Event-hire firms and function rooms want a photo booth that goes to the guests instead of waiting in a corner. It is a reception figure on wheels, with arms, a head that turns and nods, and a 32-inch portrait touchscreen. An operator drives it by radio; it photographs guests with flash and prints the picture on the spot.

Buyers order a few at a time through dealers and hire them out weekly. They want equipment they can replace themselves, and parts for years. The robot works indoors among people, on level floors, cable strips and access ramps. It travels upright in a van. Mains voltage may exist only inside approved appliances and their leads. It must brake if radio or power fails, stay put while charging, and still be wheeled by hand when flat.

The maker has turning, milling, sheet-metal, welding, painting and assembly shops, and suppliers for castings, plastics, rubber, woodwork, printing and electronics.

| Item | Target or limit |
|---|---|
| Volume | 200 a year |
| Trade price, equipped | about €8,000 |
| Width and depth | 650 mm each |
| Height | 1,800 mm |
| Turning on the spot | within an 850 mm circle |
| Mass at work | 80 kg |
| Lens height | 1.25 to 1.6 m |
| Faces centred at 1.5 m distance | 1.2 to 1.65 m high |
| Head turn | 40° each way |
| Speed, empty floor | 0.4 m/s |
| Ramp; cable strip | 1 in 12; 5 mm |
| Stop button, level floor | halt within 150 mm |
| Press on glass, 1.25 m up | 50 N without rocking back |
| Running time | 6 h |
| Drive supply | 24 V |
| Screen (given) | 438 × 722 × 42 mm, 7.6 kg, VESA 200, M6 |
| Printer (given) | 203 × 240 × 196 mm, 5.9 kg, 4 × 6 inch prints |
| Camera (given) | 108 × 67 × 35 mm, up to 1 kg, 1/4-20 socket |

**Design reasoning**

**A tall screen on a small footprint**

The screen decides most of this robot. It weighs 7.6 kg, hangs ahead of the body, and gets pressed with 50 N at 1.25 m. That is about 62 N m trying to rock the robot back, on a base that must turn inside an 850 mm circle. I budget 60.5 kg at work, but the pieces with their ballast add up to nearer 68 kg, so I size the chassis for 68.

First, where the drive axle goes. With the driven wheels 180 mm behind the centre, the screen's lower corner, 219 mm out and 288 mm forward, would sweep a 1.03 m circle. With the axle in the middle it sweeps 0.72 m. Four mecanum wheels would also turn on the spot, but they double the gearmotors and drivers, which the price won't bear. So I take two driven wheels on a central axle, with casters before and behind: three in front, two at the rear.

The screen pulls forward with 7.6 kg × 0.20 m = 1.5 kg m. The power station and printer stand 42 mm behind the axle and return 0.58; the drive battery, 178 mm behind, returns 0.50. Bracket, computer and flash add to the forward side. A 25 mm steel plate of 4.3 kg under the rear of the base returns another 0.70, which leaves the whole robot's centre of mass about 5 mm ahead of the axle. With the casters swivelled the worst way, the front ones then carry about 183 N over a 397 mm caster base. That is 73 N m, or 58 N at 1.25 m.

**Keeping the tyres on the floor**

At the foot of a 1 in 12 ramp, casters 200 mm either side of the axle leave a gap of 200 × 200 / 400 / 12 = 8.3 mm under a fixed wheel. Each drive therefore gets 10 mm of droop. A swing arm would be cheaper, but drive torque would load or unload its tyre. I use two upright 12 mm rods per drive, in the tyre's own plane, with flanged linear ball bearings, so the tyre's load doesn't cock them. Two 55 N springs and the drive's weight press each tyre down with 145 N. On a flat floor the drive stands against its upper stop, so the tyres also support the robot sideways.

The ramp asks 68 × 9.81 / 12 = 56 N, or 2.1 N m a wheel. The strip asks more. About 215 N on the front casters, against a 5 mm edge and 25 mm wheel radius, needs 0.75 × 215 = 161 N, or 6.0 N m a wheel. A 60 W motor gives 0.191 × 50 × 0.75 = 7.2 N m through its 50:1 gearhead, and 60 rpm on a 150 mm tyre is 0.47 m/s. Grip is 0.7 × 290 = 203 N. When the tyres themselves climb the strip, they lift nearly the whole robot: 325 N × 27 mm = 8.8 N m a wheel, within the motor's 14 N m peak. On a flat floor each tyre slips at about 100 N, well before the motor's 14 N m peak. With the whole robot on its tyres over a sill, that peak puts 187 N × 0.1135 m / 2 = 10.6 N m on each linear bearing, close to the 11 or so this size allows. Peak torque is for moments only, and must be trimmed nearer the 8.8 N m before release.

Spring-applied brakes hold 3 N m a wheel, against the ramp's 2.1. They close when power goes, and the controller must close them when it loses the radio; its firmware isn't in the model yet. A twist-lock handle at the back opens both through one Bowden cable, so a flat robot can be wheeled.

**Frame inside, figure outside**

A load-bearing shell would save the frame, but its back needs a 216 × 490 mm doorway and any press would move the picture. So a welded cage of 20 × 20 × 1.5 mm tube stands on the 5 mm steel base and carries two masts. Pressed 150 mm off centre, one mast takes about 56 N at a 0.57 m lever: 32 N m on 637 mm³, or 50 MPa at its foot. S235 is ample against yielding; the foot weld's fatigue has still to be worked out. Four aluminium spacers carry the screen bracket through 26 mm holes in the shell without touching it.

At 200 a year an injection mould for a 1.27 m shell is out of reach. I make front and rear the same form, so one vacuum-forming tool serves both. That asks for 2° of draft and a seam down the sides, lapped from inside, filled and painted. The material is 4 mm ABS. The finished shell is lowered over the frame, so the 252 mm neck plate must pass the waist, which is 266 mm inside, and 260 between the seam plates. Arms and head shell are closed hollow forms, so they are rotomoulded in PVC. Most small shaped pieces are printed and need no tools. Brackets and trays are laser-cut and bent, and the neck's housing and spindle are turned.

**A head that guests will grab**

The lens sits at 1.43 m, which puts the crown at 1.63 m, so the head stays on in the van. The frame still needs lashing points for the journey. Fifteen degrees of tilt each way covers 1.43 ± 0.40 m at 1.5 m distance.

For tilt, a 1 kg camera 44 mm ahead of the axis and 58 mm below it asks 0.57 N m with the head tipped fully up. The 1.1 kg shell, taken at 30 mm ahead, adds 0.3. A bus servo rated 2 N m drives the bent aluminium cradle directly, with a small ball bearing opposite.

Panning asks little torque, but a guest can twist the head and strip the gears. A second servo of the same type therefore drives a hollow spindle 1:1 by belt, through a friction clutch: 2 × 0.35 × 224 N × 16 mm = 2.5 N m, or 17 N at the visor. Two 30 × 42 mm bearings, 37 mm between centres, see about 300 N from that push, the belt's 109 N and the head's overhang, before belt pretension, against a static rating of about 2.9 kN. The head's leads run through the 20 mm spindle bore with a slack loop. A pin in an arc slot stops the pan at 50°.

The flash stands beside the head on a ledge behind the screen, which keeps its weight off the servos. The price is that it enters the picture beyond about 15° to the right. For guests further round, the base turns.

**Two supplies, one charge lead**

One large pack with my own inverter would put mains voltage into my wiring. A bought 768 Wh power station feeds printer, screen, computer and camera from its own outlets, and a 24 V 15 Ah pack feeds drives, servos and lights. One low socket takes 36 V for both. Its plug also bridges a pin that cuts the drivers, so the brakes hold while it charges.

Fuses and stop relay sit just inside the doorway. Drivers and controller face the door from the front and are reached with the power station out. Most power leads run up the rear posts; most signals, the head's lights and the fan's lead go up the front.

**Putting it together**

Casters, drives and battery go on the base plate. The guide rods are tightened only once they sit in their bearings. Frame, counterweight, electrics and appliances follow, then the pan drive. The shell comes down and is held by eight M6 screws from below. Neck, camera, head and screen go on last. For service, the power station and printer slide out of the rear door once a bar is unscrewed.

**Against the brief**

- Plan: met, 572 wide and 547 mm deep of 650, from the screen's lower edge to the charge socket.
- Height: met, 1,630 mm of 1,800. Turning circle: met, 0.72 m of 0.85.
- Mass: met on estimate, about 68 kg of 80; to be weighed.
- Lens height: met, 1.41 to 1.45 m over the tilt, within 1.25 to 1.6. Faces: met, 1.03 to 1.83 m for 1.2 to 1.65.
- Head turn: met, 45° each way for 40°, though pictures are limited to 15° on the right.
- Speed: met, 0.47 m/s for 0.4. Ramp: met, 7.2 N m against 2.1.
- Cable strip: 6.0 N m of 7.2 for the casters, 8.8 of the 14 N m peak for the tyres; to be tested.
- Stop: the brakes give 80 N, so 0.09 m from full speed, which leaves 0.06 of the 0.15 m for their delay and the rotors' inertia; to be tested. Down a ramp it runs longer.
- Press of 50 N: not shown. It takes 58 N at 68 kg but about 47 at 60.5, and less if the tyres stand proud of the casters. Ballast and stop tolerance must be settled on the weighed robot; to be tested.
- Running time: 768 Wh / 110 W is 7 h before losses, but 5.9 h with the usual 15% lost in the power station: just short. So the computer must dim the screen between guests: 20 W off its 45 W for half the time brings the average to 100 W, and 768 × 0.85 / 100 = 6.5 h. On guessed loads that is too close to call; to be tested, with a larger power station, and a bay to suit, if it falls short. The drive pack allows 60 W on average; its loads must still be added up.
- Drive supply: met, 24 V. The given screen, printer and camera fit.
- Replacement: the bought equipment is screwed or strapped in, or slides out; only the floor light is stuck on. Parts for years: open until suppliers commit.
- Price: not costed; that must be done against the €8,000 before release. One shell tool, printed small parts, laser-cut steel and bought drives serve it.

The weak spot is a guest's full lean. I estimate that it overturns at about 81 N forward and 95 N sideways at 1.25 m, only 12 to 14% of its weight. The bumper is no safety device either: with 3 mm of travel it stops the robot only from about 0.05 m/s, and the screen's lower edge leads it by 20 mm. The sonar doesn't see table tops. So the controller allows 0.2 m/s among guests, 0.05 m/s near an obstacle, and full speed only while a second button is held with the robot in sight.

**Tips too easily, stops too late**

The casters must move out toward the edges of the 650 mm plan on all four sides; how far has to be worked out against the stability test for floor-standing equipment. That costs a wider skirt and shell tool, and beyond 240 mm from the axle more than 10 mm of droop.

From 0.2 m/s the brakes need 0.2² × 68 / (2 × 80) = 17 mm. The bumper must give by that plus their delay, and the screen's lower edge needs an equally deep soft strip that also trips them.

The model that follows has none of this yet. Tipping and contact hold up its release, and so does the running time until it is measured.

design.py (build123d, millimetres) builds the pieces and their assembly, and ends with product, the parts list, where each made piece names the folder of its shop programs. Its other words: bodies: what moves as one, the first standing still; joins: how the copies of a body hold; joints: a tree, each at 0 in the pose drawn; stops: copies that meet at the end of a range; couples: gears, screws, belts and cables; rolls: how it runs on the floor; springs: their two ends; cables: drawn only; order: each copy with the way it comes from, and how far; show: about six seconds of the product at work; along: threaded on before the wire is fixed; yearly: how many are made in a year; spec: the ratings, loads, sizes and flows of such a product; drives: what moves each axis; tools: tool points with their payload. Part 1 of 4:

FILE: design.py
"""Roaming photo booth robot with a 32-inch portrait touchscreen. It faces -y; its left side is +x."""

import functools
import math
from bisect import bisect

from build123d import *


# ---------------------------------------------------------------- body shell
# Rows: height, half width, half depth, fullness of the section (2 is an ellipse).
BODY = [(58, 279, 247, 2.55), (72, 284, 251, 2.55), (100, 286, 253, 2.55), (180, 284, 253, 2.55), (270, 276, 249, 2.55), (430, 253, 229, 2.55),
        (620, 215, 191, 2.55), (740, 183, 163, 2.55), (830, 154, 135, 2.55), (880, 141, 118, 2.55), (940, 137, 105, 2.55),
        (1040, 139, 99, 2.55), (1130, 143, 94, 2.55), (1210, 147, 85, 2.55), (1255, 145, 76, 2.55), (1288, 126, 66, 2.45),
        (1306, 92, 57, 2.3), (1315, 62, 51, 2.1), (1321, 50, 48, 2), (1330, 47, 47, 2)]
HEM_Z, BODY_TOP = BODY[0][0], BODY[-1][0]
BODY_WALL, BODY_DRAFT = 4, 2
PLAY, BOND = 0.3, 0.15  # clearance and glue line on formed faces
SEAM = 0.16  # the filled seam runs down the sides
PRINT_WALL, ROTO_WALL = 2.5, 3
# Rows: height, from x, to x, half depth, squareness.
SLEEVE = [(1140, 143, 222, 39, 0), (1160, 134, 227, 44, 0.1), (1200, 120, 231, 48, 0.3), (1240, 108, 229, 47, 0.3),
          (1262, 106, 217, 40, 0.3), (1274, 114, 200, 28, 0.2), (1280, 140, 172, 9, 0)]
PEG_Z, PEG_Y, PEG_D = 1215, 22, 6  # the pins of an arm, one through each half of the body into the shoulder block
# Rows: x, y, z and radius along the arm; the forearm runs behind the screen.
ARM = [(183, 0, 1156, 35), (183, 0, 1115, 35.5), (183, 0, 1074, 36), (183, 0, 1033, 36), (182, -1, 993, 36), (180, -6, 956, 36),
       (175, -23, 924, 35), (168, -52, 903, 33), (156, -84, 890, 30), (139, -113, 880, 26), (119, -137, 873, 22), (98, -155, 870, 25)]
HAND_R = 26
BUMPER_Z, BUMPER_HALF, BUMPER_H, BUMPER_PROUD = 96, 180, 38, 11
BUMPER_TRAVEL, BUMPER_GAP, BUMPER_POST_X, BUMPER_SWITCH_X, MOUNT_Y = 3, 3.5, 120, 88, -216
BUMPER_HOLES, BUMPER_GUIDE, BUMPER_SPRING = ((BUMPER_POST_X, 22), (BUMPER_SWITCH_X, 16)), (7.5, 10), (12.5, 0.9, 16, 22)  # spring: outside, wire, fitted, free
PLUNGER_L, SWITCH_SCREWS = 13, 22
SONAR_Z, SONAR_PITCH, SONAR_D, SONAR_SCREWS = 275, 31, 17.5, 69
HEM_BLOCK_W, HEM_BLOCK_H, HEM_FOOT_W, HEM_SCREW_PITCH, HEM_SCREW_IN = 70, 22, 40, 50, 12
HEM_HOLE, HEM_WASHER = 10, (6.4, 17, 3)  # the holes take up 2 mm of the shell's scatter each way
HEM_INSERT, HEM_FLANGE = (9, 14), (16, 2)  # the flange covers its hole in the base plate wherever the screw stands in it
INSERTS = {4: (5.6, 8.1), 3: (4, 4)}  # heat-set inserts by thread: hole and length
SEAM_PLATES, SEAM_PLATE = (300, 640, 1030), (50, 110)
DOOR_Z, DOORWAY, DOOR_LAP, DOOR_WALL = 431, (216, 490), 10, 3
HINGE_X, HINGE_L, KNUCKLE_L, HINGE_D, HINGE_OUT, HINGE_SCREWS, HINGE_PIN = 136, 220, 26, 12, 11, (-60, 60), (5, 45)
LOCK_X, LOCK_D, LOCK_L, DOOR_OPEN = 88, 19, 9.5, 110
PRINT_SLOT, PRINT_SLOT_Z, CHUTE_FALL, CHUTE_SCREW_X = (120, 15), 530, 14, 70  # for 4 x 6 inch prints
PANEL_AT, PANEL_LEAN, PANEL, PANEL_WINDOW, PANEL_SCREWS = (0, 104, 1080), 5, (138, 298), (108, 268), (122, 282)  # the pan drive comes out here
CABLE_HOLE_AT, CABLE_HOLE_D = (70, 1020), 30
CHARGE_Z = 135  # the charge socket, low under the door, where a pull on its lead can't tip the robot

# ---------------------------------------------------------------- head, about its tilt axis
HEAD_AT, FACE_LEAN = (0, -27, 1490), 8
# Rows: forward along the face's normal, half width, half height, squareness.
HEAD = [(-62, 110, 110, 0), (-32, 118, 122, 0.12), (0, 121, 126, 0.22), (32, 118, 123, 0.33), (60, 109, 117, 0.42)]
BACK_V, BEZEL_V, VISOR_V, COVER_END = HEAD[0][0], HEAD[-1][0], 69, -136
VISOR, VISOR_SQUARE, VISOR_RISE, VISOR_T = (99, 108), 0.42, 52, 2
VISOR_SCREWS, CHEEK_PORT = ((70, 62), (58, -77)), (35, 21, 6)  # port: degrees from the chin, how far forward, diameter
CREST_AT, CREST, CREST_FACET, CREST_FOOT = (0, -6, 60), (76, 70, 80), ((0, -38, 120), (0, -18, 20)), 104
EYE_X, EYE_W, EYE_R, EYE_SLOT, EYE_ARC, EYE_V = 49, 26, 15.75, 3.6, 154, 85
LENS_Z, LENS_W, LENS_HOLE = -60, -45, 54
EAR_Z, EAR_X, EAR_D, EAR_TIP_X, EAR_CAP_D, EAR_CAP_H = 5, 118, 82, 133, 52, 8
COVER_SCREWS, COVER_SCREW_V, COVER_WAIST_V = (-20, 42), -73, -22
BRACKET_PEGS, BRACKET_PEG_D = ((26, -14), (26, 14)), 4  # behind the middle of the ear, one below it and one above
FACE_OPENING, BACK_OPENING = ((200, 216), 82), 213
BEZEL_ROOM, BEZEL_RIB, BEZEL_RIB_PITCH = 1.5, (0.6, 1.4), 30  # room all round its spigot; a crush rib's height at tip and root
NECK_SLOT = (39, -68, 51)  # width, back and front of what the spindle sweeps
RING_D, RING_SCREWS, RING_PLUG, PLUG_HOLE, BOARD_T = 42, 20, 10, 18, 1.6
NECK_D, NECK_Z, NECK_CUP, COLLAR_D, COLLAR_Z = 82, 1339, 135, 104, (1326, 1343)
COLLAR_WALL, COLLAR_ROOM = 1.5, 5  # room for the shell to grow and to scatter in height

# ---------------------------------------------------------------- screen; in its frame y runs up the glass and z out of it
SCREEN_AT, SCREEN_LEAN = (0, -210, 973), 12.5
SCREEN, SCREEN_R, GLASS, PICTURE, SCREEN_EDGE, SCREEN_T = (438, 722), 17, (421, 708), (374, 665), 25, 42
VESA = 200  # VESA 200 x 200, M6
PC_AT, PC, PC_SCREWS = (144, 224), (120, 190, 30), (252, 280)
PC_HOLDER_SCREWS = (80, 110)
AERIAL_X, TOUCH_LEAD_X = 190, 200
PC_SOCKETS, SCREEN_SOCKETS = range(99, 190, 18), [(135, 20), (185, 20)]
FLASH_AT = (-145, -123, 1332)
LEDGE_W, LEDGE_SCREWS, LEDGE_SCREW_Y = 70, 44, 315

# ---------------------------------------------------------------- chassis
BASE, BASE_R, BASE_Z, BASE_T = (536, 474), 215, 67, 5
DECK_Z = BASE_Z + BASE_T
CARRIAGE_T, PLATE_T, STEEL_T, THIN_T, ALU_T = 5, 4, 3, 1.5, 3
EDGE_BREAK = 0.3  # milled on both faces of base plate and counterweight, which are too heavy to tumble
# With the casters trailing the worst way, a push 1.25 m up lifts one at 55 N and overturns the robot at 81 N forward, 85 N backward and 95 N sideways.
CASTERS = [(-145, -194), (0, -204), (145, -194)]
CASTERS += [(-140, 200), (140, 200)]
CASTER_D, CASTER_TRAIL = 50, 18
CASTER_STEM = (10, 20)  # M10
WHEEL_D, WHEEL_W, TRACK, WHEEL_PCD = 150, 40, 380, 44
AXLE_Z = WHEEL_D / 2
MOTOR_X, MOTOR_SIDE, MOTOR_OFFSET, MOTOR_HOLES, SHAFT_D, SHAFT_L = 152, 80, 15, 66.5, 12, 36  # 80 mm gearhead flange
HUB_X, HUB_L, HUB_D, HUB_FLANGE, KEY = 160, 30, 28, (60, 18, 26), (4, 20)  # DIN 6885 key
END_WASHER = (5.5, 20, 3)
BRAKE_D, BRAKE_L, MOTOR_L, MOTOR_PILOT = 40, 22, 107, 34
BRAKE_LEVER, BRAKE_SWING, RELEASE_TRAVEL = 52, 7, 12  # each brake's hand release, its swing until the armature bottoms, and the stroke of the handle that works both
# Each drive rides up and down on two rods, so that its torque and thrust don't change the load on its tyre.
# The rods stand in the tyre's plane, before and behind it, so that this load doesn't cock the linear bearings.
# On a flat floor it stands against its upper stops, so that the tyres are supports; its springs only make it follow the floor down.
GUIDE_AT, GUIDE_D, WHEEL_DROOP, STOP_WASHER = (TRACK / 2, 104), 12, 10, (11.5, 21, 3)
SLIDER, SLIDER_FLANGE, SLIDER_SCREWS, SLIDER_LAND = (21, 57), (27, 42, 6), 32, 1.9  # linear bearing LMH12LUU
SLIDER_Z = DECK_Z + STOP_WASHER[2] + WHEEL_DROOP
PERCH_Z, GUIDE_L = SLIDER_Z + SLIDER_FLANGE[2], 2 * STOP_WASHER[2] + SLIDER[1] + WHEEL_DROOP
SPRING_D, SPRING_WIRE, SPRING_FITTED, SPRING_FREE = 27, 2.2, 60, 81
BATTERY, BATTERY_Y, BATTERY_SCREW_X = (200, 64, 108), 178, 115
WEIGHT_W, WEIGHT_Y, WEIGHT_T = 184, (104, 230), 25  # the screen's counterweight, between the rear casters

# ---------------------------------------------------------------- frame
TUBE, TUBE_WALL, POST_X, POST_Y, CAGE_TOP, MAST_TOP = 20, 1.5, 115, 118, 677, 1240
POST_Z, RAIL_L, FOOT_BOLT_X = DECK_Z + PLATE_T, 2 * POST_X - TUBE, 80
WELD_NUT, WELD_NUT_COLLAR, WELD_NUT_HOLE = (8, 14, 6.5), (8.9, 10.4, 0.9), 10.6  # DIN 929 M8, its centring collar and the hole that takes it
# Power station and printer stand behind the axle, as far back as the door allows, against the weight of the screen.
SHELVES, SHELF_END, SHELF_LIP, SHELF_EAR, SHELF_STOP_Y, SHELF_NUT_X = (190, 452), 146, 32, (122, 18), 162, 115
STATION, PRINTER = (204, 240, 250), (203, 240, 196)
CHEST_RAILS, SPACER_X, SPACER_D, SPIGOT_D, BRACKET_Y = (965, 1085), 32, 20, 12, -112
HANGER_X, HANGER_BOLTS, HANGER_BOLT_Z = 56, (0, 100), -60
# The tray stands ahead of the frame and faces back: with the power station out, all that is on it is reached through the door.
TRAY_Z, TRAY_H, TRAY_AHEAD, TRAY_SCREW_Y = 338, 290, 68, 125
# On the tray: middle, then width, height and depth of the case. Each has an ear with a screw at both sides.
TRAY_UNITS = {"Motor driver": ([(-54, -100), (54, -100)], (78, 60, 30)), "Logic converter": ([(54, -30)], (54, 50, 22)), "Receiver": ([(70, 64)], (32, 24, 12)),
              "Charge relay": ([(-66, -20)], (38, 36, 36))}
# The fuse plate stands just inside the doorway, beside the power station, with all that a hand must reach. On it x runs up and -y outward.
FUSE_UNITS = {"Pack fuse": ([(-117, -20)], (30, 24, 20)), "Stop relay": ([(-117, -62)], (30, 30, 32)), "Terminal block": ([(-28, -19)], (96, 18, 18)),
              "Servo converter": ([(-48, -60)], (54, 50, 22)), "Pack charger": ([(103, -29)], (54, 40, 22))}
FUSE_PLATE_W, FUSE_PLATE_BEHIND, LOOM_SOCKET_AT, FUSE_GROMMET_AT, SOCKET_D = (90, 54), 16, (48, -22), (18, -62), 16
UNITS = {**TRAY_UNITS, **FUSE_UNITS}
UNIT_EAR = 11
CONTROLLER_AT, CONTROLLER, CONTROLLER_HOLES, STANDOFF_L = (-42, 90), (110, 80), (100, 70), 10
CONTROLLER_PLUGS = {"supply": (34, -28), "left driver": (12, -28), "right driver": (-10, -28), "sonar": (-32, -28), "floor light": (-40, 0),
                    "receiver": (40, 0), "stop": (-32, 28), "servos": (-12, 28), "lamps": (8, 28), "computer": (30, 28), "bumper": (-38, -14), "charge": (40, 13)}
STOP_AT, MAIN_AT, RELEASE_AT, SPEAKER_AT, FAN_AT = (0, 96), (-32, 46), (32, 46), (0, -24), (0, -94)
BUTTON_D, FAN_HOLES = 22, 40  # 22 mm panel holes
RELEASE_D, RELEASE_L = 12, 24  # M12 x 1 bulkhead of the brake release

# ---------------------------------------------------------------- neck
NECK_PLATE_Z = MAST_TOP + PLATE_T
PAN_BEARING, BEARING_GAP, HOUSING_D, HOUSING_FLANGE, HOUSING_PCD, COLLAR_PCD = (30, 42, 7), 30, 60, (84, 6), 72, 51
HOUSING_H = HOUSING_FLANGE[1] + 2 * PAN_BEARING[2] + BEARING_GAP
HOUSING_TOP = NECK_PLATE_Z + HOUSING_H
SPINDLE_D, SPINDLE_BORE, SPINDLE_Z, YOKE_PCD, NECK_SCREW_Z = 34, 20, (1203, 1442), 27, 1353
NECK_SCREW_Y = SPINDLE_D / 2 + 5.5
CIRCLIP, CIRCLIP_LUG = (28.6, 1.6), 5  # DIN 471 groove and ring for a 30 mm shaft
PULLEY_TEETH, PULLEY_D, PULLEY_H, PULLEY_FLAT, BELT_CENTRES = 48, 45.1, 13, 14.3, 66  # HTD 3M
SERVO, SERVO_NOSE, SERVO_HOLES, HORN_D, HORN_H, HORN_PCD = (58, 34, 44), 14, [(u, v) for u in (14, 39) for v in (-12, 12)], 20, 7, 14
CLUTCH_D, CLUTCH_BORE, CLUTCH_FLANGE, FRICTION_T, CLUTCH_SPRING = 40, 22, 3, 2, (28.5, 3, 22, 35.5)  # spring: outside, wire, fitted, free
PULLEY_Z = MAST_TOP - HORN_H - CLUTCH_FLANGE - FRICTION_T - PULLEY_H
BELT_TAKE_UP, SLIDE_SCREWS = 4, [(38, -38), (38, 38), (78, -36)]  # the servo plate's slots, and its screws clear of pulleys and belt
SHOULDER_PIN, SHOULDER_BLOCK, SHOULDER_LUG = (6.2, 12, 20), (70, 72), (28, 5, 14)  # lug: width, room under it, height
PAN_RANGE, PAN_STOP, PAN_PIN_R, PAN_PIN, PAN_PIN_OUT = 45, 50, 35, (6, 24), 7
TILT_RANGE, TILT_STOP, BUFFER_R, BUFFER_D, STOP_SPACER = 15, 18, 26, 11, (3.2, 8, 8)
YOKE_X, YOKE_HOLE, TILT_BEARING, TILT_PIN_SCREWS = 26, 17, (8, 16, 5), 20
CRADLE_X = YOKE_X + HORN_H
CRADLE_BACK, CRADLE_WING, WING_SCREWS = -20, 44, [(x, z) for x in (68, -68) for z in (-1, 21)]
CAMERA, CAMERA_Y, CAMERA_FOOT, LENS_L, HOOD_Y = (108, 35, 67), -44, -92, 20, -83.4
TRIPOD = 6.35  # 1/4-20 UNC

CLEAR = {2.2: 2.5, 2.9: 3.3, 3: 3.4, 4: 4.5, 5: 5.5, 6: 6.6, 8: 9}
UP, DOWN = (Align.CENTER, Align.CENTER, Align.MIN), (Align.CENTER, Align.CENTER, Align.MAX)
CUT, KEEP = Mode.SUBTRACT, Mode.INTERSECT


def sin(angle):
    return math.sin(math.radians(angle))


def cos(angle):
    return math.cos(math.radians(angle))


# Frames. FACE and EAR lie in the head's own coordinates.
FACE = Plane((0, 0, 0), (1, 0, 0), (0, -cos(FACE_LEAN), -sin(FACE_LEAN)))
EAR = Plane((EAR_X, 0, EAR_Z), (0, 1, 0), (1, 0, 0))
GLASS_PLANE = Plane(SCREEN_AT, (1, 0, 0), (0, -cos(SCREEN_LEAN), sin(SCREEN_LEAN)))
PANEL_PLANE = Plane(PANEL_AT, (-1, 0, 0), (0, cos(PANEL_LEAN), sin(PANEL_LEAN)))
TRAY_PLANE = Plane((0, -POST_Y - TRAY_AHEAD, TRAY_Z), (-1, 0, 0), (0, 1, 0))
FUSE_PLANE = Plane((-POST_X - TUBE / 2, POST_Y + FUSE_PLATE_BEHIND, TRAY_Z), (0, 0, 1), (0, 1, 0))
REAR = Rot(0, 0, 180)  # the rear half and what sits on it are drawn like the front, and turned round


def grid(w, h, at=(0, 0)):
    return [(at[0] + i * w / 2, at[1] + j * h / 2) for i in (-1, 1) for j in (-1, 1)]


def circle(d, count, start=0):
    return [(d / 2 * cos(start + 360 * k / count), d / 2 * sin(start + 360 * k / count)) for k in range(count)]


def along(point, way):
    """A place whose z points that way."""
    return Plane(point, z_dir=way).location


# ================================================================ sculpted surfaces
def blend(rows, at):
    """The rows' values at a station, on curves that pass through them and never overshoot."""
    k = min(max(bisect([r[0] for r in rows], at) - 1, 0), len(rows) - 2)
    rate = lambda i: [(v - u) / (rows[i + 1][0] - rows[i][0]) for u, v in zip(rows[i], rows[i + 1])]
    mean = lambda a, b: [2 * p * q / (p + q) if p * q > 0 else 0 for p, q in zip(a, b)]
    start, end = mean(rate(max(k - 1, 0)), rate(k)), mean(rate(k), rate(min(k + 1, len(rows) - 2)))
    h = rows[k + 1][0] - rows[k][0]
    t = (at - rows[k][0]) / h
    if not 0 <= t <= 1:
        return [u + p * t * h for u, p in zip(rows[k], rate(k))][1:]
    return [(1 + 2 * t) * (1 - t) ** 2 * a + t * (1 - t) ** 2 * h * p + t * t * (3 - 2 * t) * b + t * t * (t - 1) * h * q
            for a, b, p, q in zip(rows[k], rows[k + 1], start, end)][1:]


def inset(rows, column, at, wall, side=1):
    """One size of the rows, less a wall that is measured square to the outline."""
    return side * min(side * blend(rows, at + wall * sin(a))[column] - wall * cos(a) for a in range(-88, 89, 4))


def stations(rows, start, end, step):
    """Stations from start to end that lie step(station) apart, measured along the outline."""
    out = [start]
    while out[-1] < end:
        slope = max(abs(b - a) for a, b in zip(blend(rows, out[-1]), blend(rows, out[-1] + 1)))
        out.append(out[-1] + step(out[-1]) / math.hypot(1, slope))
    return [start + (s - start) * (end - start) / (out[-1] - start) for s in out]


@functools.cache
def girth(z):
    return blend(BODY, z)


def skin(z, turn):
    """A point of the body's outside; turn counts from the front toward +x. The sides lean in by the draft."""
    a, b, n = girth(z)
    r = (abs(sin(turn)) ** n + abs(cos(turn)) ** n) ** (-1 / n)
    depth = b * r * cos(turn)
    return Vector((a - abs(depth) * sin(BODY_DRAFT)) * r * sin(turn), -depth, z)


def normal(z, turn):
    return (skin(z, turn + 0.01) - skin(z, turn - 0.01)).cross(skin(z + 1, turn) - skin(z - 1, turn)).normalized()


def under(z, turn, depth):
    """The point at height z that lies so deep under the skin."""
    at = z
    for _ in range(8 if depth else 0):
        at += 0.8 * (z - (skin(at, turn) - normal(at, turn) * depth).Z)
    point = skin(at, turn) - normal(at, turn) * depth
    return Vector(point.X, point.Y, z)


def turn_at(x, z):
    low, high = -90, 90
    for _ in range(30):
        middle = (low + high) / 2
        low, high = (middle, high) if skin(z, middle).X < x else (low, middle)
    return low


def spot(x, z, depth=0):
    """The plane that touches the front of the body at x and z, sunk by depth. Its z points out."""
    turn = turn_at(x, z)
    return Plane(skin(z, turn), skin(z, turn + 0.01) - skin(z, turn - 0.01), normal(z, turn)).offset(-depth)


def heights(z0, z1):
    """Where the body's sections lie: closest at the hem and the neck."""
    return stations(BODY, z0, z1, lambda z: min(18, (z1 - z0) / 14, 0.13 * (z - 20), 0.13 * (1345 - z)))


@functools.cache
def core(depth, z0, z1, start=-90, end=90):
    """All of the body that lies deeper than depth, between two heights and two turns."""
    spans = [(start, 90), (90, end)] if start < 90 < end else [(start, end)]  # the sides meet in a slight ridge
    count, middle = max(round((end - start) / 7.5), 12) // len(spans), (start + end) / 2
    heel = Vector(-sin(middle), cos(middle)) * 20
    wires = []
    for z in heights(z0, z1):
        arcs = [[under(z, a + (b - a) * k / count, depth) for k in range(count + 1)] for a, b in spans]
        back = Wire.make_polygon([arcs[-1][-1], (heel.X, heel.Y, z), arcs[0][0]], close=False)
        wires.append(Wire([*(Edge.make_spline(points, parameters=list(range(count + 1))) for points in arcs), *back.edges()]))
    return Solid.make_loft(wires)


def fullness(square, turn):
    return math.sqrt(2 / (1 + math.sqrt(1 - square * sin(2 * turn) ** 2)))


def oval(x, a, b, square, z):
    """A closed section at height z about (x, 0): an ellipse with fuller corners."""
    points = [(x + a * fullness(square, t) * sin(t), -b * fullness(square, t) * cos(t), z) for t in range(0, 360, 15)]
    return Wire([Edge.make_spline(points, periodic=True, parameters=list(range(25)))])


def skull(wall=0, start=BACK_V, end=BEZEL_V):
    """The head between two planes, less a wall, drawn in the face's plane."""
    steps = [start + (end - start) * k / 20 for k in range(21)]
    return Solid.make_loft([oval(0, inset(HEAD, 0, v, wall), inset(HEAD, 1, v, wall), blend(HEAD, v)[2], v) for v in steps])


def visor_rise(x, w, depth=0):
    """How far the visor stands before its rim, depth under its outside."""
    def rise(x, w):
        across, up = (x / VISOR[0]) ** 2, (w / VISOR[1]) ** 2
        q = across + up - VISOR_SQUARE * across * up
        return VISOR_RISE * (1 - 0.7 * q - 0.3 * q * q)
    return rise(x, w) - depth * math.hypot(1, rise(x + 0.5, w) - rise(x - 0.5, w), rise(x, w + 0.5) - rise(x, w - 0.5))


@functools.cache
def dome(depth):
    """All that lies behind the visor's outside and deeper than depth, from the plane of its rim."""
    wires, steps = [], [1.1 * math.sin(k / 9) / math.sin(10 / 9) for k in range(-10, 11)]
    for x in (VISOR[0] * s for s in steps):
        points = [(x, VISOR[1] * s, visor_rise(x, VISOR[1] * s, depth)) for s in steps]
        low = min(p[2] for p in points) - 20
        back = Wire.make_polygon([points[-1], (*points[-1][:2], low), (*points[0][:2], low), points[0]], close=False)
        wires.append(Wire([Edge.make_spline(points, parameters=list(range(len(points)))), *back.edges()]))
    return Solid.make_loft(wires)


def egg(at, sizes):
    with BuildPart() as p:
        Sphere(1, rotation=(90, -90, 0))
        scale(by=sizes)
    return Pos(*at) * p.part


def limb(rows, wall=0):
    """Round sections, each square to the line through their middles."""
    rows = [blend([(k, *row) for k, row in enumerate(rows)], k / 3) for k in range(3 * len(rows) - 2)]
    middles, wires, side = [Vector(r[:3]) for r in rows], [], Vector(-1, 0, 0)
    for k, row in enumerate(rows):
        way = (middles[min(k + 1, len(rows) - 1)] - middles[max(k - 1, 0)]).normalized()
        side = (side - way * side.dot(way)).normalized()
        wires.append(Wire.make_circle(row[3] - wall, Plane(middles[k], side, way)))
    return Solid.make_loft(wires)


def bent(plane, t, *corners):
    """The section of a bent strip: one face runs through the corners, the metal lies to their left, the inner radius is t."""
    turns = [(b[0] - a[0]) * (c[1] - b[1]) - (b[1] - a[1]) * (c[0] - b[0]) for a, b, c in zip(corners, corners[1:], corners[2:])]
    ways = [(Vector(b) - Vector(a)).normalized() for a, b in zip(corners, corners[1:])]
    lefts = [Vector(-w.Y, w.X) for w in ways]
    mitres = [lefts[0], *((a + b) / (1 + a.dot(b)) for a, b in zip(lefts, lefts[1:])), lefts[-1]]
    others = [Vector(c) + m * t for c, m in zip(corners, mitres)]
    with BuildSketch(plane) as s:
        with BuildLine():
            Polyline(*corners, *others[::-1], close=True)
        make_face()
        for turn, near, far in zip(turns, corners[1:], others[1:]):
            for at, outside in ((near, turn > 0), (far, turn < 0)):
                fillet(s.vertices().sort_by_distance(at)[0], 2 * t if outside else t)
    return s.sketch


def shape(plane, radius, *corners):
    """A closed outline with rounded corners."""
    with BuildSketch(plane) as s:
        with BuildLine():
            FilletPolyline(*corners, radius=radius, close=True) if radius else Polyline(*corners, close=True)
        make_face()
    return s.sketch


def turned(*corners):
    """A solid of revolution about z from (radius, z) corners."""
    with BuildPart() as p:
        revolve(shape(Plane.XZ, 0, *corners), Axis.Z)
    return p.part


def block(x0, x1, y0, y1, z0, z1):
    return Solid.make_box(x1 - x0, y1 - y0, z1 - z0, Plane((x0, y0, z0)))


def rod(d, start, way, length):
    return Solid.make_cylinder(d / 2, length, Plane(start, z_dir=way))


def mirrored(part):
    with BuildPart() as p:
        add(part)
        mirror(about=Plane.YZ, mode=Mode.REPLACE)
    return p.part


# ================================================================ body shell
# Holes in the two halves: the plane at the mouth, and the diameter.
def front_holes():
    sonar = spot(0, SONAR_Z)
    holes = [(Plane(sonar.location * Pos(side * SONAR_PITCH / 2, 0)), SONAR_D) for side in (-1, 1)]
    holes += [(Plane(sonar.location * Pos(side * SONAR_SCREWS / 2, 0)), CLEAR[3]) for side in (-1, 1)]
    holes += [(Plane(spot(side * x, BUMPER_Z).origin, z_dir=(0, -1, 0)), d) for side in (-1, 1) for x, d in BUMPER_HOLES]
    holes += [(Plane(spot(side * SPACER_X, z).origin, z_dir=(0, -1, 0)), SPACER_D + 6) for side in (-1, 1) for z in CHEST_RAILS]
    holes += [(spot(*CABLE_HOLE_AT), CABLE_HOLE_D)]
    return holes + peg_holes()


def peg_holes():
    return [(Plane(peg_point(side), z_dir=(side, 0, 0)), PEG_D + 0.2) for side in (-1, 1)]


def rear_holes():
    return [(spot(HINGE_X + 16, DOOR_Z + z), CLEAR[2.9]) for z in HINGE_SCREWS] + peg_holes() + [(spot(0, CHARGE_Z), SOCKET_D + 0.3)]


def door_holes():
    return [(spot(-LOCK_X, DOOR_Z, -PLAY - DOOR_WALL), LOCK_D + 0.2)] + [(spot(DOORWAY[0] / 2 - 8, DOOR_Z + z, -PLAY - DOOR_WALL), CLEAR[2.9]) for z in HINGE_SCREWS]


def chute_holes():
    return [(spot(side * CHUTE_SCREW_X, PRINT_SLOT_Z, -PLAY - DOOR_WALL), CLEAR[2.9]) for side in (-1, 1)]


def peg_point(side, half=-1):
    """Where an arm's pin passes the front (-1) or the rear half (1)."""
    turn = min(range(600, 900), key=lambda t: abs(skin(PEG_Z, t / 10).Y + PEG_Y)) / 10
    return Vector(side * skin(PEG_Z, turn).X, half * PEG_Y, PEG_Z)


REAR_WINDOWS = [((0, DOOR_Z), DOORWAY, 12), ((0, PANEL_AT[2]), PANEL_WINDOW, 12)]
DOOR = (DOORWAY[0] + 2 * DOOR_LAP, DOORWAY[1] + 2 * DOOR_LAP)
DOOR_R = 22


def half_girth(z, depth):
    """The front half of a section, from seam to seam."""
    points = [under(z, 7.5 * k, depth) for k in range(-12, 13)]
    return Edge.make_spline([(p.X, min(p.Y, -SEAM / 2), z) for p in points], parameters=list(range(len(points))))


@functools.cache
def body_half():
    walls = [(half_girth(z, 0), half_girth(z, BODY_WALL)) for z in heights(HEM_Z, BODY_TOP)]
    return Solid.make_loft([Wire([outer, Edge.make_line(outer @ 1, inner @ 1), inner, Edge.make_line(inner @ 0, outer @ 0)]) for outer, inner in walls])


def make_body_front():
    with BuildPart() as p:
        add(body_half())
        add([rod(d, at.offset(5).origin, -at.z_dir, 16) for at, d in front_holes()], mode=CUT)
    return p.part


def make_body_rear():
    with BuildPart() as p:
        add(body_half())
        with BuildSketch(Plane.XZ):
            for at, size, radius in REAR_WINDOWS:
                with Locations(at):
                    RectangleRounded(*size, radius)
        extrude(amount=300, mode=CUT)
        add([rod(d, at.offset(5).origin, -at.z_dir, 16) for at, d in rear_holes()], mode=CUT)
    return p.part


def door_face(out):
    """The body round the doorway, grown by out."""
    return core(-out, DOOR_Z - DOOR[1] / 2 - 20, DOOR_Z + DOOR[1] / 2 + 20, -60, 60)


def make_door():
    with BuildPart() as p:
        with BuildSketch(Plane.XZ.offset(120)):
            with Locations((0, DOOR_Z)):
                RectangleRounded(*DOOR, DOOR_R)
            with Locations((0, PRINT_SLOT_Z)):
                SlotOverall(*PRINT_SLOT, mode=CUT)
        extrude(amount=200)
        add(door_face(PLAY + DOOR_WALL), mode=KEEP)
        add(door_face(PLAY), mode=CUT)
        add([rod(d, at.offset(5).origin, -at.z_dir, 16) for at, d in door_holes() + chute_holes()], mode=CUT)
    return p.part


def sleeve_form(wall):
    """The puffed shoulder, less a wall."""
    top, wires = SLEEVE[-1][0] - wall, []
    for z in stations(SLEEVE, SLEEVE[0][0] + wall, top, lambda z: 4 + (top - z) / 40):
        x0, x1, b = inset(SLEEVE, 0, z, wall, -1), inset(SLEEVE, 1, z, wall), inset(SLEEVE, 2, z, wall)
        wires.append(oval((x0 + x1) / 2, (x1 - x0) / 2, b, blend(SLEEVE, z)[3], z))
    return Solid.make_loft(wires)


@functools.cache
def arm_form(wall):
    """Sleeve, arm and hand in one, less a wall."""
    with BuildPart() as p:
        add(sleeve_form(wall))
        add(core(-BOND - wall, SLEEVE[0][0] - 10, SLEEVE[-1][0] + 10, 45, 135), mode=CUT)
        add(limb(ARM, wall))
        add(egg(ARM[-1][:3], (HAND_R - wall,) * 3))
        if wall:  # the wall runs round the corner under the sleeve's hem
            r, hem = ARM[0][3], SLEEVE[0][0]
            add(Pos(*ARM[0][:2]) * turned((0, hem), (r - wall - 1, hem), (r - 0.3, hem + wall + 0.7), (0, hem + wall + 0.7)))
    return p.part


@functools.cache
def make_arm_left():
    with BuildPart() as p:
        add(arm_form(0))
        add(arm_form(ROTO_WALL), mode=CUT)
        add([rod(PEG_D + 0.1, peg_point(1, half) - (3, 0, 0), (1, 0, 0), 11) for half in (-1, 1)], mode=CUT)
    return p.part


def make_arm_right():
    return mirrored(make_arm_left())


def bumper_strip():
    """A strip that follows the skirt; its ridge is narrow and proud in the middle, wide and low at the ends."""
    end, sections = turn_at(BUMPER_HALF + 4, BUMPER_Z), []
    for k in range(-6, 7):
        turn, share = end * k / 6, (k / 6) ** 2
        proud, ridge, foot = BUMPER_PROUD - 6 * share, 6 + 9 * share, BUMPER_H / 2 - 2 * share
        out = normal(BUMPER_Z, turn)
        corners = [(-4, -foot), (3, -foot), (proud, -ridge), (proud, ridge), (3, foot), (-4, foot)]
        sections.append(Wire.make_polygon([skin(BUMPER_Z, turn) + out * u + Vector(0, 0, v) for u, v in corners]))
    with BuildPart() as p:
        add(Solid.make_loft(sections))
        with BuildSketch(Plane.XZ):
            with Locations((0, BUMPER_Z)):
                RectangleRounded(2 * BUMPER_HALF, BUMPER_H + 2, 13)
        extrude(amount=300, mode=KEEP)
        add(core(0, BUMPER_Z - 30, BUMPER_Z + 30, -60, 60), mode=CUT)
    return p.part


BUMPER_SEATS = (MOUNT_Y - BUMPER_GUIDE[1], MOUNT_Y - BUMPER_GUIDE[1] - BUMPER_SPRING[2])  # of the spring, in the mount and on the bumper


def make_bumper():
    """Floats before the skirt on two sprung posts, loose enough to rock; a finger beside each post works a switch."""
    floor, seat = BUMPER_SEATS
    back = lambda x: spot(x, BUMPER_Z).origin.Y - BUMPER_GAP - 3
    with BuildPart() as p:
        add(Pos(0, -BUMPER_GAP, 0) * bumper_strip())
        for side in (-1, 1):
            x, finger = side * BUMPER_POST_X, side * BUMPER_SWITCH_X
            add([rod(d, (x, back(x), BUMPER_Z), (0, 1, 0), end - back(x)) for d, end in ((BUMPER_SPRING[0], seat), (10.2, floor - BUMPER_TRAVEL), (BUMPER_GUIDE[0], MOUNT_Y))])
            add(rod(2.3, (x, MOUNT_Y, BUMPER_Z), (0, -1, 0), 11), mode=CUT)
            add(rod(6, (finger, back(finger), BUMPER_Z), (0, 1, 0), MOUNT_Y - PLUNGER_L - back(finger)))
    return p.part


@functools.cache
def make_bumper_mount_left():
    """Bonded inside the skirt, with a spigot in each of its two holes. It guides the post, seats the spring and carries the switch."""
    forward = lambda d, x, y=MOUNT_Y, length=45: rod(d, (x, y, BUMPER_Z), (0, -1, 0), length)
    inside = lambda depth: core(depth, BUMPER_Z - 30, BUMPER_Z + 30, -10, 50)
    with BuildPart() as spigots:
        add([forward(d - 0.5, x) for x, d in BUMPER_HOLES])
        add(inside(0.7), mode=KEEP)
    with BuildPart() as p:
        add(block(BUMPER_SWITCH_X - 17, BUMPER_POST_X + 14, -300, MOUNT_Y, BUMPER_Z - 14, BUMPER_Z + 14))
        add(inside(BODY_WALL + BOND), mode=KEEP)
        add(spigots.part)
        add([forward(BUMPER_GUIDE[0] + 0.6, BUMPER_POST_X), forward(BUMPER_SPRING[0] + 1, BUMPER_POST_X, BUMPER_SEATS[0]), forward(9.5, BUMPER_SWITCH_X)], mode=CUT)
        add([forward(1.7, BUMPER_SWITCH_X + side * SWITCH_SCREWS / 2, length=9) for side in (-1, 1)], mode=CUT)
    return p.part


def make_bumper_mount_right():
    return mirrored(make_bumper_mount_left())


def make_bumper_spring():
    # 0.86 N/mm, 5 N as fitted; its coils are drawn as a sleeve
    d, wire, fitted, _ = BUMPER_SPRING
    return ring(d - 2 * wire, d, fitted)


# ================================================================ head
# Shell, brackets and cover are drawn in the face's plane: y is up, z forward.
IN_FACE = FACE.location.inverse()
EAR_SEATS = [IN_FACE * EAR.location, IN_FACE * REAR * EAR.location]


@functools.cache
def head_form(wall):
    """The head with its crest and ear seats, less a wall."""
    facet = Plane(CREST_FACET[0], z_dir=CREST_FACET[1]).offset(-wall)
    with BuildPart() as p:
        add(skull(wall, BACK_V + wall, BEZEL_V - wall))
        add(IN_FACE * (egg(CREST_AT, tuple(size - wall for size in CREST)).split(facet, Keep.BOTTOM) & block(-70, 70, -70, 42, CREST_FOOT - wall, 150)))
        for ear in EAR_SEATS:
            add(ear * turned((0, -wall), (EAR_D / 2 - wall, -wall), (EAR_D / 2 + 0.2 * wall, -wall - 9), (0, -wall - 9)))
            add(ear * rod(EAR_D + 0.6, (0, 0, -wall), (0, 0, 1), 8), mode=CUT)
    return p.part


def neck_slot():
    width, back, front = NECK_SLOT
    with BuildPart() as p:
        with BuildSketch(Plane.XZ.offset(80)):
            with Locations((0, (back + front) / 2)):
                SlotOverall(front - back, width, rotation=90)
            with Locations((0, BACK_V)):
                Rectangle(width, 20, align=(Align.CENTER, Align.MIN))
        extrude(amount=60)
    return p.part


def ear_holes():
    holes = [(PLUG_HOLE, (0, RING_PLUG)), *((CLEAR[2.2], at) for at in circle(RING_SCREWS, 2))]
    return [(Plane(ear * Pos(side * x, y)), d) for ear, side in zip(EAR_SEATS, (1, -1)) for d, (x, y) in holes + [(BRACKET_PEG_D + 0.2, at) for at in BRACKET_PEGS]]


def cheek_ports():
    """A small hole under each cheek."""
    turn, v, d = CHEEK_PORT
    rim = lambda t, v: Vector(*[size * share for size, share in zip(blend(HEAD, v), (sin(t), -cos(t)))]) * fullness(blend(HEAD, v)[2], t) + Vector(0, 0, v)
    return [(Plane(rim(t, v), z_dir=(rim(t + 1, v) - rim(t - 1, v)).cross(rim(t, v + 1) - rim(t, v - 1))), d) for t in (turn, -turn)]


def make_head_shell():
    with BuildPart() as p:
        add(head_form(0))
        add(head_form(ROTO_WALL), mode=CUT)
        with BuildSketch(Plane.XY.offset(BEZEL_V)):
            RectangleRounded(*FACE_OPENING[0], FACE_OPENING[1])
        extrude(amount=-ROTO_WALL - 1, mode=CUT)
        add(rod(BACK_OPENING, (0, 0, BACK_V), (0, 0, 1), ROTO_WALL + 1), mode=CUT)
        add([neck_slot(), *(rod(d, at.origin, -at.z_dir, ROTO_WALL + 1) for at, d in ear_holes())], mode=CUT)
        add([rod(d, at.offset(1).origin, -at.z_dir, ROTO_WALL + 3) for at, d in cheek_ports()], mode=CUT)
    return p.part


COVER_BULGE = COVER_WAIST_V - COVER_END
COVER_R = HEAD[0][1] / math.sqrt(1 - ((COVER_WAIST_V - BACK_V) / COVER_BULGE) ** 2)
COVER_WALL, COVER_VENTS, COVER_VENT = 2.7, [(0, 9 * k) for k in range(-2, 3)], (56, 4)


def cover_form(wall, rim=BACK_V):
    with BuildPart() as p:
        with BuildSketch(Plane.XZ):
            with Locations((0, COVER_WAIST_V)):
                Ellipse(COVER_R - wall, COVER_BULGE - wall)
            with Locations((0, rim)):
                Rectangle(200, 100, align=(Align.MIN, Align.MAX), mode=KEEP)
        revolve(axis=Axis.Z)
    return p.part


def cover_screws():
    """Planes on the cover's outside, the left ones first."""
    back = (COVER_SCREW_V - COVER_WAIST_V) / COVER_BULGE
    r = math.sqrt(1 - back ** 2)
    return [Plane((side * COVER_R * r * cos(a), COVER_R * r * sin(a), COVER_SCREW_V), z_dir=(side * r * cos(a) / COVER_R, r * sin(a) / COVER_R, back / COVER_BULGE))
            for side in (1, -1) for a in COVER_SCREWS]


def make_head_cover():
    with BuildPart() as p:
        add(cover_form(0, BACK_V - PLAY))
        add(cover_form(COVER_WALL, BACK_V + 1), mode=CUT)
        with BuildSketch(Plane.XY.offset(COVER_END - 1)):
            with Locations(*COVER_VENTS):
                SlotOverall(*COVER_VENT)
        extrude(amount=15, mode=CUT)
        add([neck_slot(), *(rod(CLEAR[3], at.offset(1).origin, -at.z_dir, 6) for at in cover_screws())], mode=CUT)
    return p.part


@functools.cache
def make_head_bracket_left():
    """A band that is bonded into the shell's rear rim, with two pegs in the ear's seat. Its web takes the cradle's wing, its lugs the cover."""
    deep = ROTO_WALL + PLAY
    pad = EAR_X - deep
    with BuildPart() as p:
        extrude(shape(Plane.XY.offset(BACK_V + deep), 0, (0, 0), *((170 * cos(a), 170 * sin(a)) for a in (COVER_SCREWS[0] - 6, COVER_SCREWS[1] + 6))), 22, (0, 0, 1))
        add(skull(deep + 3, BACK_V - 1, 0), mode=CUT)
        add(IN_FACE * block(60, 125, CRADLE_WING - 9, CRADLE_WING, -8, 28))
        add(IN_FACE * block(pad - 7, pad, BRACKET_PEGS[0][0] - 5, CRADLE_WING - 4, EAR_Z - 18, EAR_Z + 18))
        add(skull(deep, BACK_V - 1, 0), mode=KEEP)
        add([IN_FACE * rod(BRACKET_PEG_D, (pad - 2, y, EAR_Z + z), (1, 0, 0), ROTO_WALL + 2) for y, z in BRACKET_PEGS])
        for a, at in zip(COVER_SCREWS, cover_screws()):
            add(Rot(0, 0, a) * block(93, BACK_OPENING / 2 - 0.6, -6, 6, COVER_SCREW_V - 5, BACK_V + 10) & cover_form(deep, BACK_V + 10))
            add(rod(INSERTS[3][0], at.origin, -at.z_dir, deep + 7), mode=CUT)
        add([IN_FACE * rod(INSERTS[4][0], (x, CRADLE_WING, z), (0, -1, 0), 9) for x, z in WING_SCREWS if x > 0], mode=CUT)
    return p.part


def make_head_bracket_right():
    return mirrored(make_head_bracket_left())


def visor_screws():
    """Planes on the visor's outside, from the plane of its rim."""
    slope = lambda x, w: (visor_rise(x - 0.5, w) - visor_rise(x + 0.5, w), visor_rise(x, w - 0.5) - visor_rise(x, w + 0.5), 1)
    return [Plane((side * x, w, visor_rise(x, w)), z_dir=slope(side * x, w)) for side in (1, -1) for x, w in VISOR_SCREWS]

def make_bezel():
    """The grey band that carries the visor in a rebate and on four lugs; its flange is bonded to the shell, and eight tapered crush ribs centre its spigot in the routed opening."""
    (a, b), (_, foot_a, foot_b, square), ((w, h), r) = VISOR, HEAD[-1], FACE_OPENING
    spigot = (w - 2 * BEZEL_ROOM, h - 2 * BEZEL_ROOM)
    with BuildPart() as p:
        loft([Face(oval(0, foot_a, foot_b, square, BEZEL_V)), Face(oval(0, a + 2, b + 2, square, VISOR_V + 1))])
        with BuildSketch(Plane.XY.offset(BEZEL_V)):
            RectangleRounded(*spigot, r - BEZEL_ROOM)
        extrude(amount=-ROTO_WALL)
        with Locations(Plane.XY.offset(BEZEL_V)):
            with Locations(*grid(spigot[0], BEZEL_RIB_PITCH), *grid(BEZEL_RIB_PITCH, spigot[1])):
                Cone(*BEZEL_RIB, ROTO_WALL, align=DOWN)
        extrude(Face(oval(0, a + 0.5, b + 0.5, square, VISOR_V - BOND)), 3, (0, 0, 1), mode=CUT)
        extrude(Face(oval(0, a - 3.5, b - 3.5, square, BEZEL_V - 4)), 20, (0, 0, 1), mode=CUT)
        for at in visor_screws():
            seat = Plane(at.origin + (0, 0, VISOR_V), z_dir=at.z_dir).offset(-VISOR_T - PLAY)
            turn = math.degrees(math.atan2(at.origin.X / a, at.origin.Y / b))
            root = Vector((a - 1) * sin(turn), (b - 1) * cos(turn)) * fullness(square, turn) + (0, 0, BEZEL_V + 3.5)
            strut = seat.offset(-4).origin - root
            add([rod(5, root, strut, strut.length), rod(6.5, seat.origin, -seat.z_dir, 7.5)])
            add(rod(1.7, seat.origin, -seat.z_dir, 5.5), mode=CUT)
    return p.part


def eye_arcs(x, width):
    """The upper and the lower half of an eye's ring."""
    with BuildSketch() as s:
        for middle in (90, 270):
            SlotArc(Edge.make_circle(EYE_R, Plane((x, EYE_W, 0)), middle - EYE_ARC / 2, middle + EYE_ARC / 2), width)
    return s.sketch


def make_visor():
    with BuildPart() as p:
        add(dome(0).split(Plane.XY))
        add(dome(VISOR_T).split(Plane.XY), mode=CUT)
        add(rod(LENS_HOLE, (0, LENS_W, 0), (0, 0, 1), 60), mode=CUT)
        add([rod(CLEAR[2.2], at.offset(1).origin, -at.z_dir, VISOR_T + 2) for at in visor_screws()], mode=CUT)
        for side in (-1, 1):
            extrude(eye_arcs(side * EYE_X, EYE_SLOT), 60, (0, 0, 1), mode=CUT)
    return p.part


@functools.cache
def make_eye_left():
    """A light guide: its arcs stand in the visor's slots, and the lamp board is screwed to its back."""
    back = EYE_V - VISOR_V
    with BuildPart() as arcs:
        extrude(Pos(0, 0, back + 4) * eye_arcs(EYE_X, EYE_SLOT - 0.5), 40, (0, 0, 1))
        add(dome(0), mode=KEEP)
    with BuildPart() as p:
        with BuildSketch(Plane((EYE_X, EYE_W, back + 3))):
            Circle(RING_D / 2 - 1)
            Circle(EYE_R - 4.5, mode=CUT)
        extrude(amount=40)
        add(dome(VISOR_T + BOND), mode=KEEP)
        add(arcs.part)
        for side in (-1, 1):
            add(rod(6, (EYE_X + side * RING_SCREWS / 2, EYE_W, back), (0, 0, 1), 9))
            add(rod(1.9, (EYE_X + side * RING_SCREWS / 2, EYE_W, back), (0, 0, 1), 7), mode=CUT)
    return p.part


def make_eye_right():
    return mirrored(make_eye_left())


def make_lens_hood():
    with BuildPart() as p:
        with BuildSketch(Plane.XZ.offset(-HOOD_Y)):
            with Locations((0, LENS_Z)):
                Circle(LENS_HOLE / 2 + 2.5)
                Circle(LENS_HOLE / 2 - 0.5, mode=CUT)
        extrude(amount=50)
        add(FACE.offset(VISOR_V) * dome(VISOR_T + BOND), mode=KEEP)
    return p.part


def make_ear_diffuser():
    """A cone of light round the cap; screws from inside the head draw its posts down on the lamp board."""
    r, tip, h = EAR_D / 2, EAR_CAP_D / 2, EAR_TIP_X - EAR_X
    cone = [(r, 0), (r, 1.5), (tip + 1, h)]
    with BuildPart() as p:
        add(turned(*cone, (tip - 3, h), (tip - 3, h - 2), (tip, h - 2), (r - 2.5, 0.8), (r - 2.5, 0)))
        add(block(-r, r, -5, 5, h - 5, h - 2.3) & turned((0, 0), (r - 1, 0), (r - 1, 1), (tip, h - 0.5), (0, h - 0.5)))
        for x, y in circle(RING_SCREWS, 2):
            add(rod(6, (x, y, BOARD_T), (0, 0, 1), h - 4 - BOARD_T))
            add(rod(1.7, (x, y, BOARD_T), (0, 0, 1), 7), mode=CUT)
    return p.part


def make_ear_cap():
    r = EAR_CAP_D / 2
    with BuildPart() as p:
        with BuildSketch(Plane.XZ):
            Ellipse(r, EAR_CAP_H)
            Rectangle(r, EAR_CAP_H, align=(Align.MIN, Align.MIN), mode=KEEP)
        revolve(axis=Axis.Z)
        Cylinder(r - 3.2, 2, align=DOWN)
        add(turned((0, -2), (r - 5, -2), (r - 5, 1.5), (r - 14, EAR_CAP_H - 3), (0, EAR_CAP_H - 3)), mode=CUT)
    return p.part


def make_neck():
    """Turns with the spindle; its top is a cup under the head."""
    with BuildPart() as p:
        Cylinder(NECK_D / 2, 45, align=UP)
        with BuildSketch():  # lightening pocket, with ribs for the screw and the stop pin
            Circle(NECK_D / 2 - 3)
            Circle(SPINDLE_D / 2 + 4, mode=CUT)
            with PolarLocations(NECK_D / 4, 2, 0, 180):
                Rectangle(NECK_D / 2, 16, mode=CUT)
        extrude(amount=13, mode=CUT)
        with Locations((0, HEAD_AT[1], HEAD_AT[2] - NECK_Z)):
            Sphere(NECK_CUP, rotation=(0, 90, 0), mode=CUT)
        Cylinder(SPINDLE_D / 2 + 0.1, 45, align=UP, mode=CUT)
        add(rod(PAN_PIN[0] + 0.15, (PAN_PIN_R, 0, 0), (0, 0, 1), PAN_PIN[1] - PAN_PIN_OUT), mode=CUT)
        add([rod(CLEAR[5], (0, 0, NECK_SCREW_Z - NECK_Z), (0, 1, 0), 50), rod(9.5, (0, NECK_SCREW_Y, NECK_SCREW_Z - NECK_Z), (0, 1, 0), 30)], mode=CUT)
    return p.part


def make_collar():
    """Caps the body's neck, holds the upper pan bearing down, and has the arc that ends the pan."""
    low, top, stub = COLLAR_Z[0] - HOUSING_TOP, COLLAR_Z[1] - HOUSING_TOP, BODY_TOP - HOUSING_TOP + 2
    r, hub, bore = COLLAR_D / 2, HOUSING_D / 2 + 1, SPINDLE_D / 2 + 2
    step, roof = PAN_PIN_R + 5, BODY_TOP + COLLAR_ROOM - HOUSING_TOP
    with BuildPart() as p:
        add(turned((bore, 0), (hub, 0), (hub, stub), (step, stub), (step + 1, roof), (r - COLLAR_WALL, roof), (r - COLLAR_WALL, low), (r, low), (r, top), (NECK_D / 2 + 2, top),
                   (NECK_D / 2 + 2, NECK_Z - 2 - HOUSING_TOP), (bore, NECK_Z - 2 - HOUSING_TOP)))
        fillet(p.edges().group_by(Axis.Z)[-1].sort_by(SortBy.RADIUS)[-1], 5)
        with BuildSketch(Plane.XY.offset(-1)):  # cored from below, between the screws
            Circle(hub + 1)
            Circle(bore + PRINT_WALL, mode=CUT)
            with PolarLocations(COLLAR_PCD / 2, 3, 30):
                Rectangle(20, 11, mode=CUT)
        extrude(amount=stub - PRINT_WALL + 1, mode=CUT)
        add([rod(CLEAR[3], (x, y, 0), (0, 0, 1), 10) for x, y in circle(COLLAR_PCD, 3, 30)], mode=CUT)
        add([rod(6.5, (x, y, 6), (0, 0, 1), 50) for x, y in circle(COLLAR_PCD, 3, 30)], mode=CUT)
        with BuildSketch(Plane.XY.offset(stub)):
            SlotArc(Edge.make_circle(PAN_PIN_R, Plane.XY, 0.8 - PAN_STOP, PAN_STOP - 0.8), PAN_PIN[0] + 1)
        extrude(amount=10, mode=CUT)
    return p.part


# ================================================================ screen, computer and flash (bought)
def make_screen_case():
    with BuildPart() as p:
        with BuildSketch(Plane.XY.offset(-8)):
            RectangleRounded(SCREEN[0] - 2, SCREEN[1] - 2, SCREEN_R - 1)
        extrude(amount=8 - SCREEN_EDGE)
        with BuildSketch(Plane.XY.offset(-SCREEN_EDGE)):
            RectangleRounded(SCREEN[0] - 14, SCREEN[1] - 14, SCREEN_R)
        extrude(amount=SCREEN_EDGE - SCREEN_T, taper=20)
        add([rod(d, (x, y, -SCREEN_T), (0, 0, 1), 12) for d, x, y in screen_threads()], mode=CUT)
        add([block(x - 7, x + 7, y - 4, y + 4, -SCREEN_T, 6 - SCREEN_T) for x, y in SCREEN_SOCKETS], mode=CUT)
        with BuildSketch(Plane.XY.offset(-SCREEN_T)):  # vents
            with Locations((0, -270)):
                with GridLocations(14, 0, 20, 1):
                    SlotOverall(50, 4, rotation=90)
        extrude(amount=2, mode=CUT)
    return p.part


def screen_threads():
    ledge = [(FLASH_AT[0] + side * LEDGE_SCREWS / 2, LEDGE_SCREW_Y) for side in (-1, 1)]
    return [(6, x, y) for x, y in grid(VESA, VESA)] + [(4, x, y) for x, y in grid(*PC_HOLDER_SCREWS, (PC_AT[0], PC_AT[1] - 15)) + ledge]


def make_screen_rim():
    with BuildPart() as p:
        with BuildSketch():
            RectangleRounded(*SCREEN, SCREEN_R)
        extrude(amount=-8)
        fillet(p.edges().group_by(Axis.Z)[-1], 3)
        with BuildSketch():
            RectangleRounded(*GLASS, SCREEN_R - 7)
        extrude(amount=-8, mode=CUT)
    return p.part


def make_screen_mask():
    with BuildPart() as p:
        with BuildSketch():
            RectangleRounded(*GLASS, SCREEN_R - 7)
            Rectangle(PICTURE[0] + 2, PICTURE[1] + 2, mode=CUT)
        extrude(amount=-8)
    return p.part


def make_screen_panel():
    with BuildPart() as p:
        Box(*PICTURE, 8, align=DOWN)
    return p.part


PC_Z = -SCREEN_T - THIN_T - 4  # clear of the holder's screws


def make_computer():
    with BuildPart() as p:
        with Locations((*PC_AT, PC_Z)):
            Box(*PC, align=DOWN)
        fillet(p.edges().filter_by(Axis.X), 6)
        for side in (-1, 1):
            add([rod(3, (PC_AT[0] + side * PC[0] / 2, y, PC_Z - 12), (-side, 0, 0), 7) for y in PC_SCREWS], mode=CUT)
        add(rod(TRIPOD, (AERIAL_X, PC_AT[1] + PC[1] / 2, PC_Z - PC[2] / 2), (0, -1, 0), 8), mode=CUT)
        with BuildSketch(Plane((*PC_AT, PC_Z - PC[2]))):  # vents
            with GridLocations(0, 8, 1, 10):
                SlotOverall(70, 3)
        extrude(amount=1.5, mode=CUT)
        add([block(x - 6.5, x + 6.5, PC_AT[1] - PC[1] / 2, PC_AT[1] - PC[1] / 2 + 8, PC_Z - 18, PC_Z - 12) for x in PC_SOCKETS], mode=CUT)  # sockets
    return p.part


def make_aerial():
    """A folding Wi-Fi aerial on the computer's top."""
    with BuildPart() as p:
        add([rod(TRIPOD, (0, 0, 0), (0, -1, 0), 6), rod(9, (0, 0, 0), (0, 1, 0), 16)])
        add(rod(14, (-3, 13, 0), (34, 20, 0), 42))
        add(rod(7, (27, 30, 0), (0, 1, 0), 18))
        add([rod(11, (-14, 49, 0), (1, 0, 0), 28), rod(15, (12, 49, 0), (1, 0, 0), 22)])
    return p.part


# Body: width, front, back, foot, top. Head: width, nose, tail, chin, crown; it narrows to its swivel.
SHOE_Z, FLASH_BODY, FLASH_HEAD, FLASH_SWIVEL_W = 44, (62, -25, 17, 54, 120), (72, -64, 16, 122, 166), 56


def make_flash_mount():
    with BuildPart() as p:
        add(turned((0, 0), (18, 0), (18, 7), (10, 9), (10, 15), (14, 17), (14, 35), (8, 37), (8, SHOE_Z - 4), (0, SHOE_Z - 4)))
        add(block(-12.5, 12.5, -11, 11, SHOE_Z - 4, SHOE_Z + 3.5))
        add([block(-9.3, 9.3, -11, 9, SHOE_Z, SHOE_Z + 2.1), block(-6.3, 6.3, -11, 9, SHOE_Z, SHOE_Z + 4)], mode=CUT)  # ISO 518 shoe, 18.6 wide
        add(rod(11, (10, 0, 24), (1, 0, 0), 8))
        add([block(x - 0.6, x + 0.6, -15, -10, 16, 36) for x in (-4, 4)], mode=CUT)  # the cheeks of its swivel
        add(rod(TRIPOD, (0, 0, 0), (0, 0, 1), 10), mode=CUT)
    return p.part


def flash_head():
    w, nose, tail, chin, crown = FLASH_HEAD
    h, middle = crown - chin, (chin + crown) / 2
    across = lambda y: Plane((0, y, middle), (1, 0, 0), (0, -1, 0))
    with BuildPart() as p:
        add(rod(h, (-FLASH_SWIVEL_W / 2, tail - h / 2, middle), (1, 0, 0), FLASH_SWIVEL_W))
        fillet(p.edges().filter_by(GeomType.CIRCLE), 9)
        for y, size in ((nose, (w, h)), (nose + 22, (w, h)), (tail - h / 2, (FLASH_SWIVEL_W - 3, h - 2))):
            with BuildSketch(across(y)):
                RectangleRounded(*size, 10)
        loft(ruled=True)
        with BuildSketch(across(nose + 8)):  # seam of the front frame
            Rectangle(w + 2, h + 2)
            RectangleRounded(w - 1.2, h - 1.2, 9.4, mode=CUT)
        extrude(amount=0.8, mode=CUT)
        add(block(-24, 24, nose, nose + 3, crown - 5.5, crown - 3), mode=CUT)  # slot of the wide-angle panel
    return p.part


def make_flash():
    w, front, back, foot, top = FLASH_BODY
    with BuildPart() as p:
        extrude(shape(Plane.XZ.offset(-back), 8, (-w / 2, top), (-w / 2, foot + 13), (-w / 2 + 13, foot), (w / 2 - 13, foot), (w / 2, foot + 13), (w / 2, top)), back - front, (0, -1, 0))
        fillet(p.faces().sort_by(Axis.Y)[0].edges(), 3)
        with BuildSketch():
            with Locations((0, back + 0.2)):
                RectangleRounded(w + 0.4, 80, 14, align=(Align.CENTER, Align.MAX))
        extrude(amount=top + 1, mode=KEEP)
        add([flash_head(), rod(38, (0, (front + back) / 2, top - 2), (0, 0, 1), 12)])
        add([block(-9.1, 9.1, -9, 9, SHOE_Z + 0.1, SHOE_Z + 2.1), rod(12, (0, 0, SHOE_Z + 2), (0, 0, 1), foot - SHOE_Z)])
        add([make_flash_lens(), make_flash_display()], mode=CUT)
        add([block(x - 0.6, x + 0.6, front + 8, front + 8.8, foot + 17, top - 9) for x in (-w / 2, w / 2)], mode=CUT)  # edges of the side covers
        add([rod(5, (x, front + 1, foot + 25), (0, -1, 0), 2.5) for x in (-18, -6, 6, 18)])
        add([rod(5, (x, front + 1, foot + 15), (0, -1, 0), 2.5) for x in (-19, 19)])
        add([rod(17, (0, front + 1, foot + 12), (0, -1, 0), 2.5), rod(7, (0, front + 1, foot + 12), (0, -1, 0), 3.5)])
    return p.part


def make_flash_lens():
    w, nose, _, chin, crown = FLASH_HEAD
    with BuildPart() as p:
        with BuildSketch(Plane.XZ.offset(-nose - 4)):
            with Locations((0, (chin + crown) / 2 - 2)):
                RectangleRounded(w - 8, crown - chin - 12, 5)
        extrude(amount=5)
        add([block(x - 0.5, x + 0.5, nose - 1, nose - 0.6, chin + 7, crown - 11) for x in range(-24, 25, 8)], mode=CUT)  # flutes
        add(block(2.5 - w / 2, w / 2 - 2.5, nose + 2.5, nose + 4, chin + 12, crown - 12))  # its tabs lie in the case's groove
    return p.part


def make_flash_display():
    _, front, _, _, top = FLASH_BODY
    with BuildPart() as p:
        with Locations((0, front + 0.5, top - 21)):
            Box(46, 2, 27)
            with Locations((0, 1.5, 0)):
                Box(50, 1, 27)  # behind the case's window
    return p.part


# ================================================================ fittings of the shell
def hem_screws():
    """Two at the front, two at the left; the others lie opposite."""
    pair = (-HEM_SCREW_PITCH / 2, HEM_SCREW_PITCH / 2)
    return [(x, HEM_SCREW_IN - BASE[1] / 2) for x in pair], [(BASE[0] / 2 - HEM_SCREW_IN, y) for y in pair]
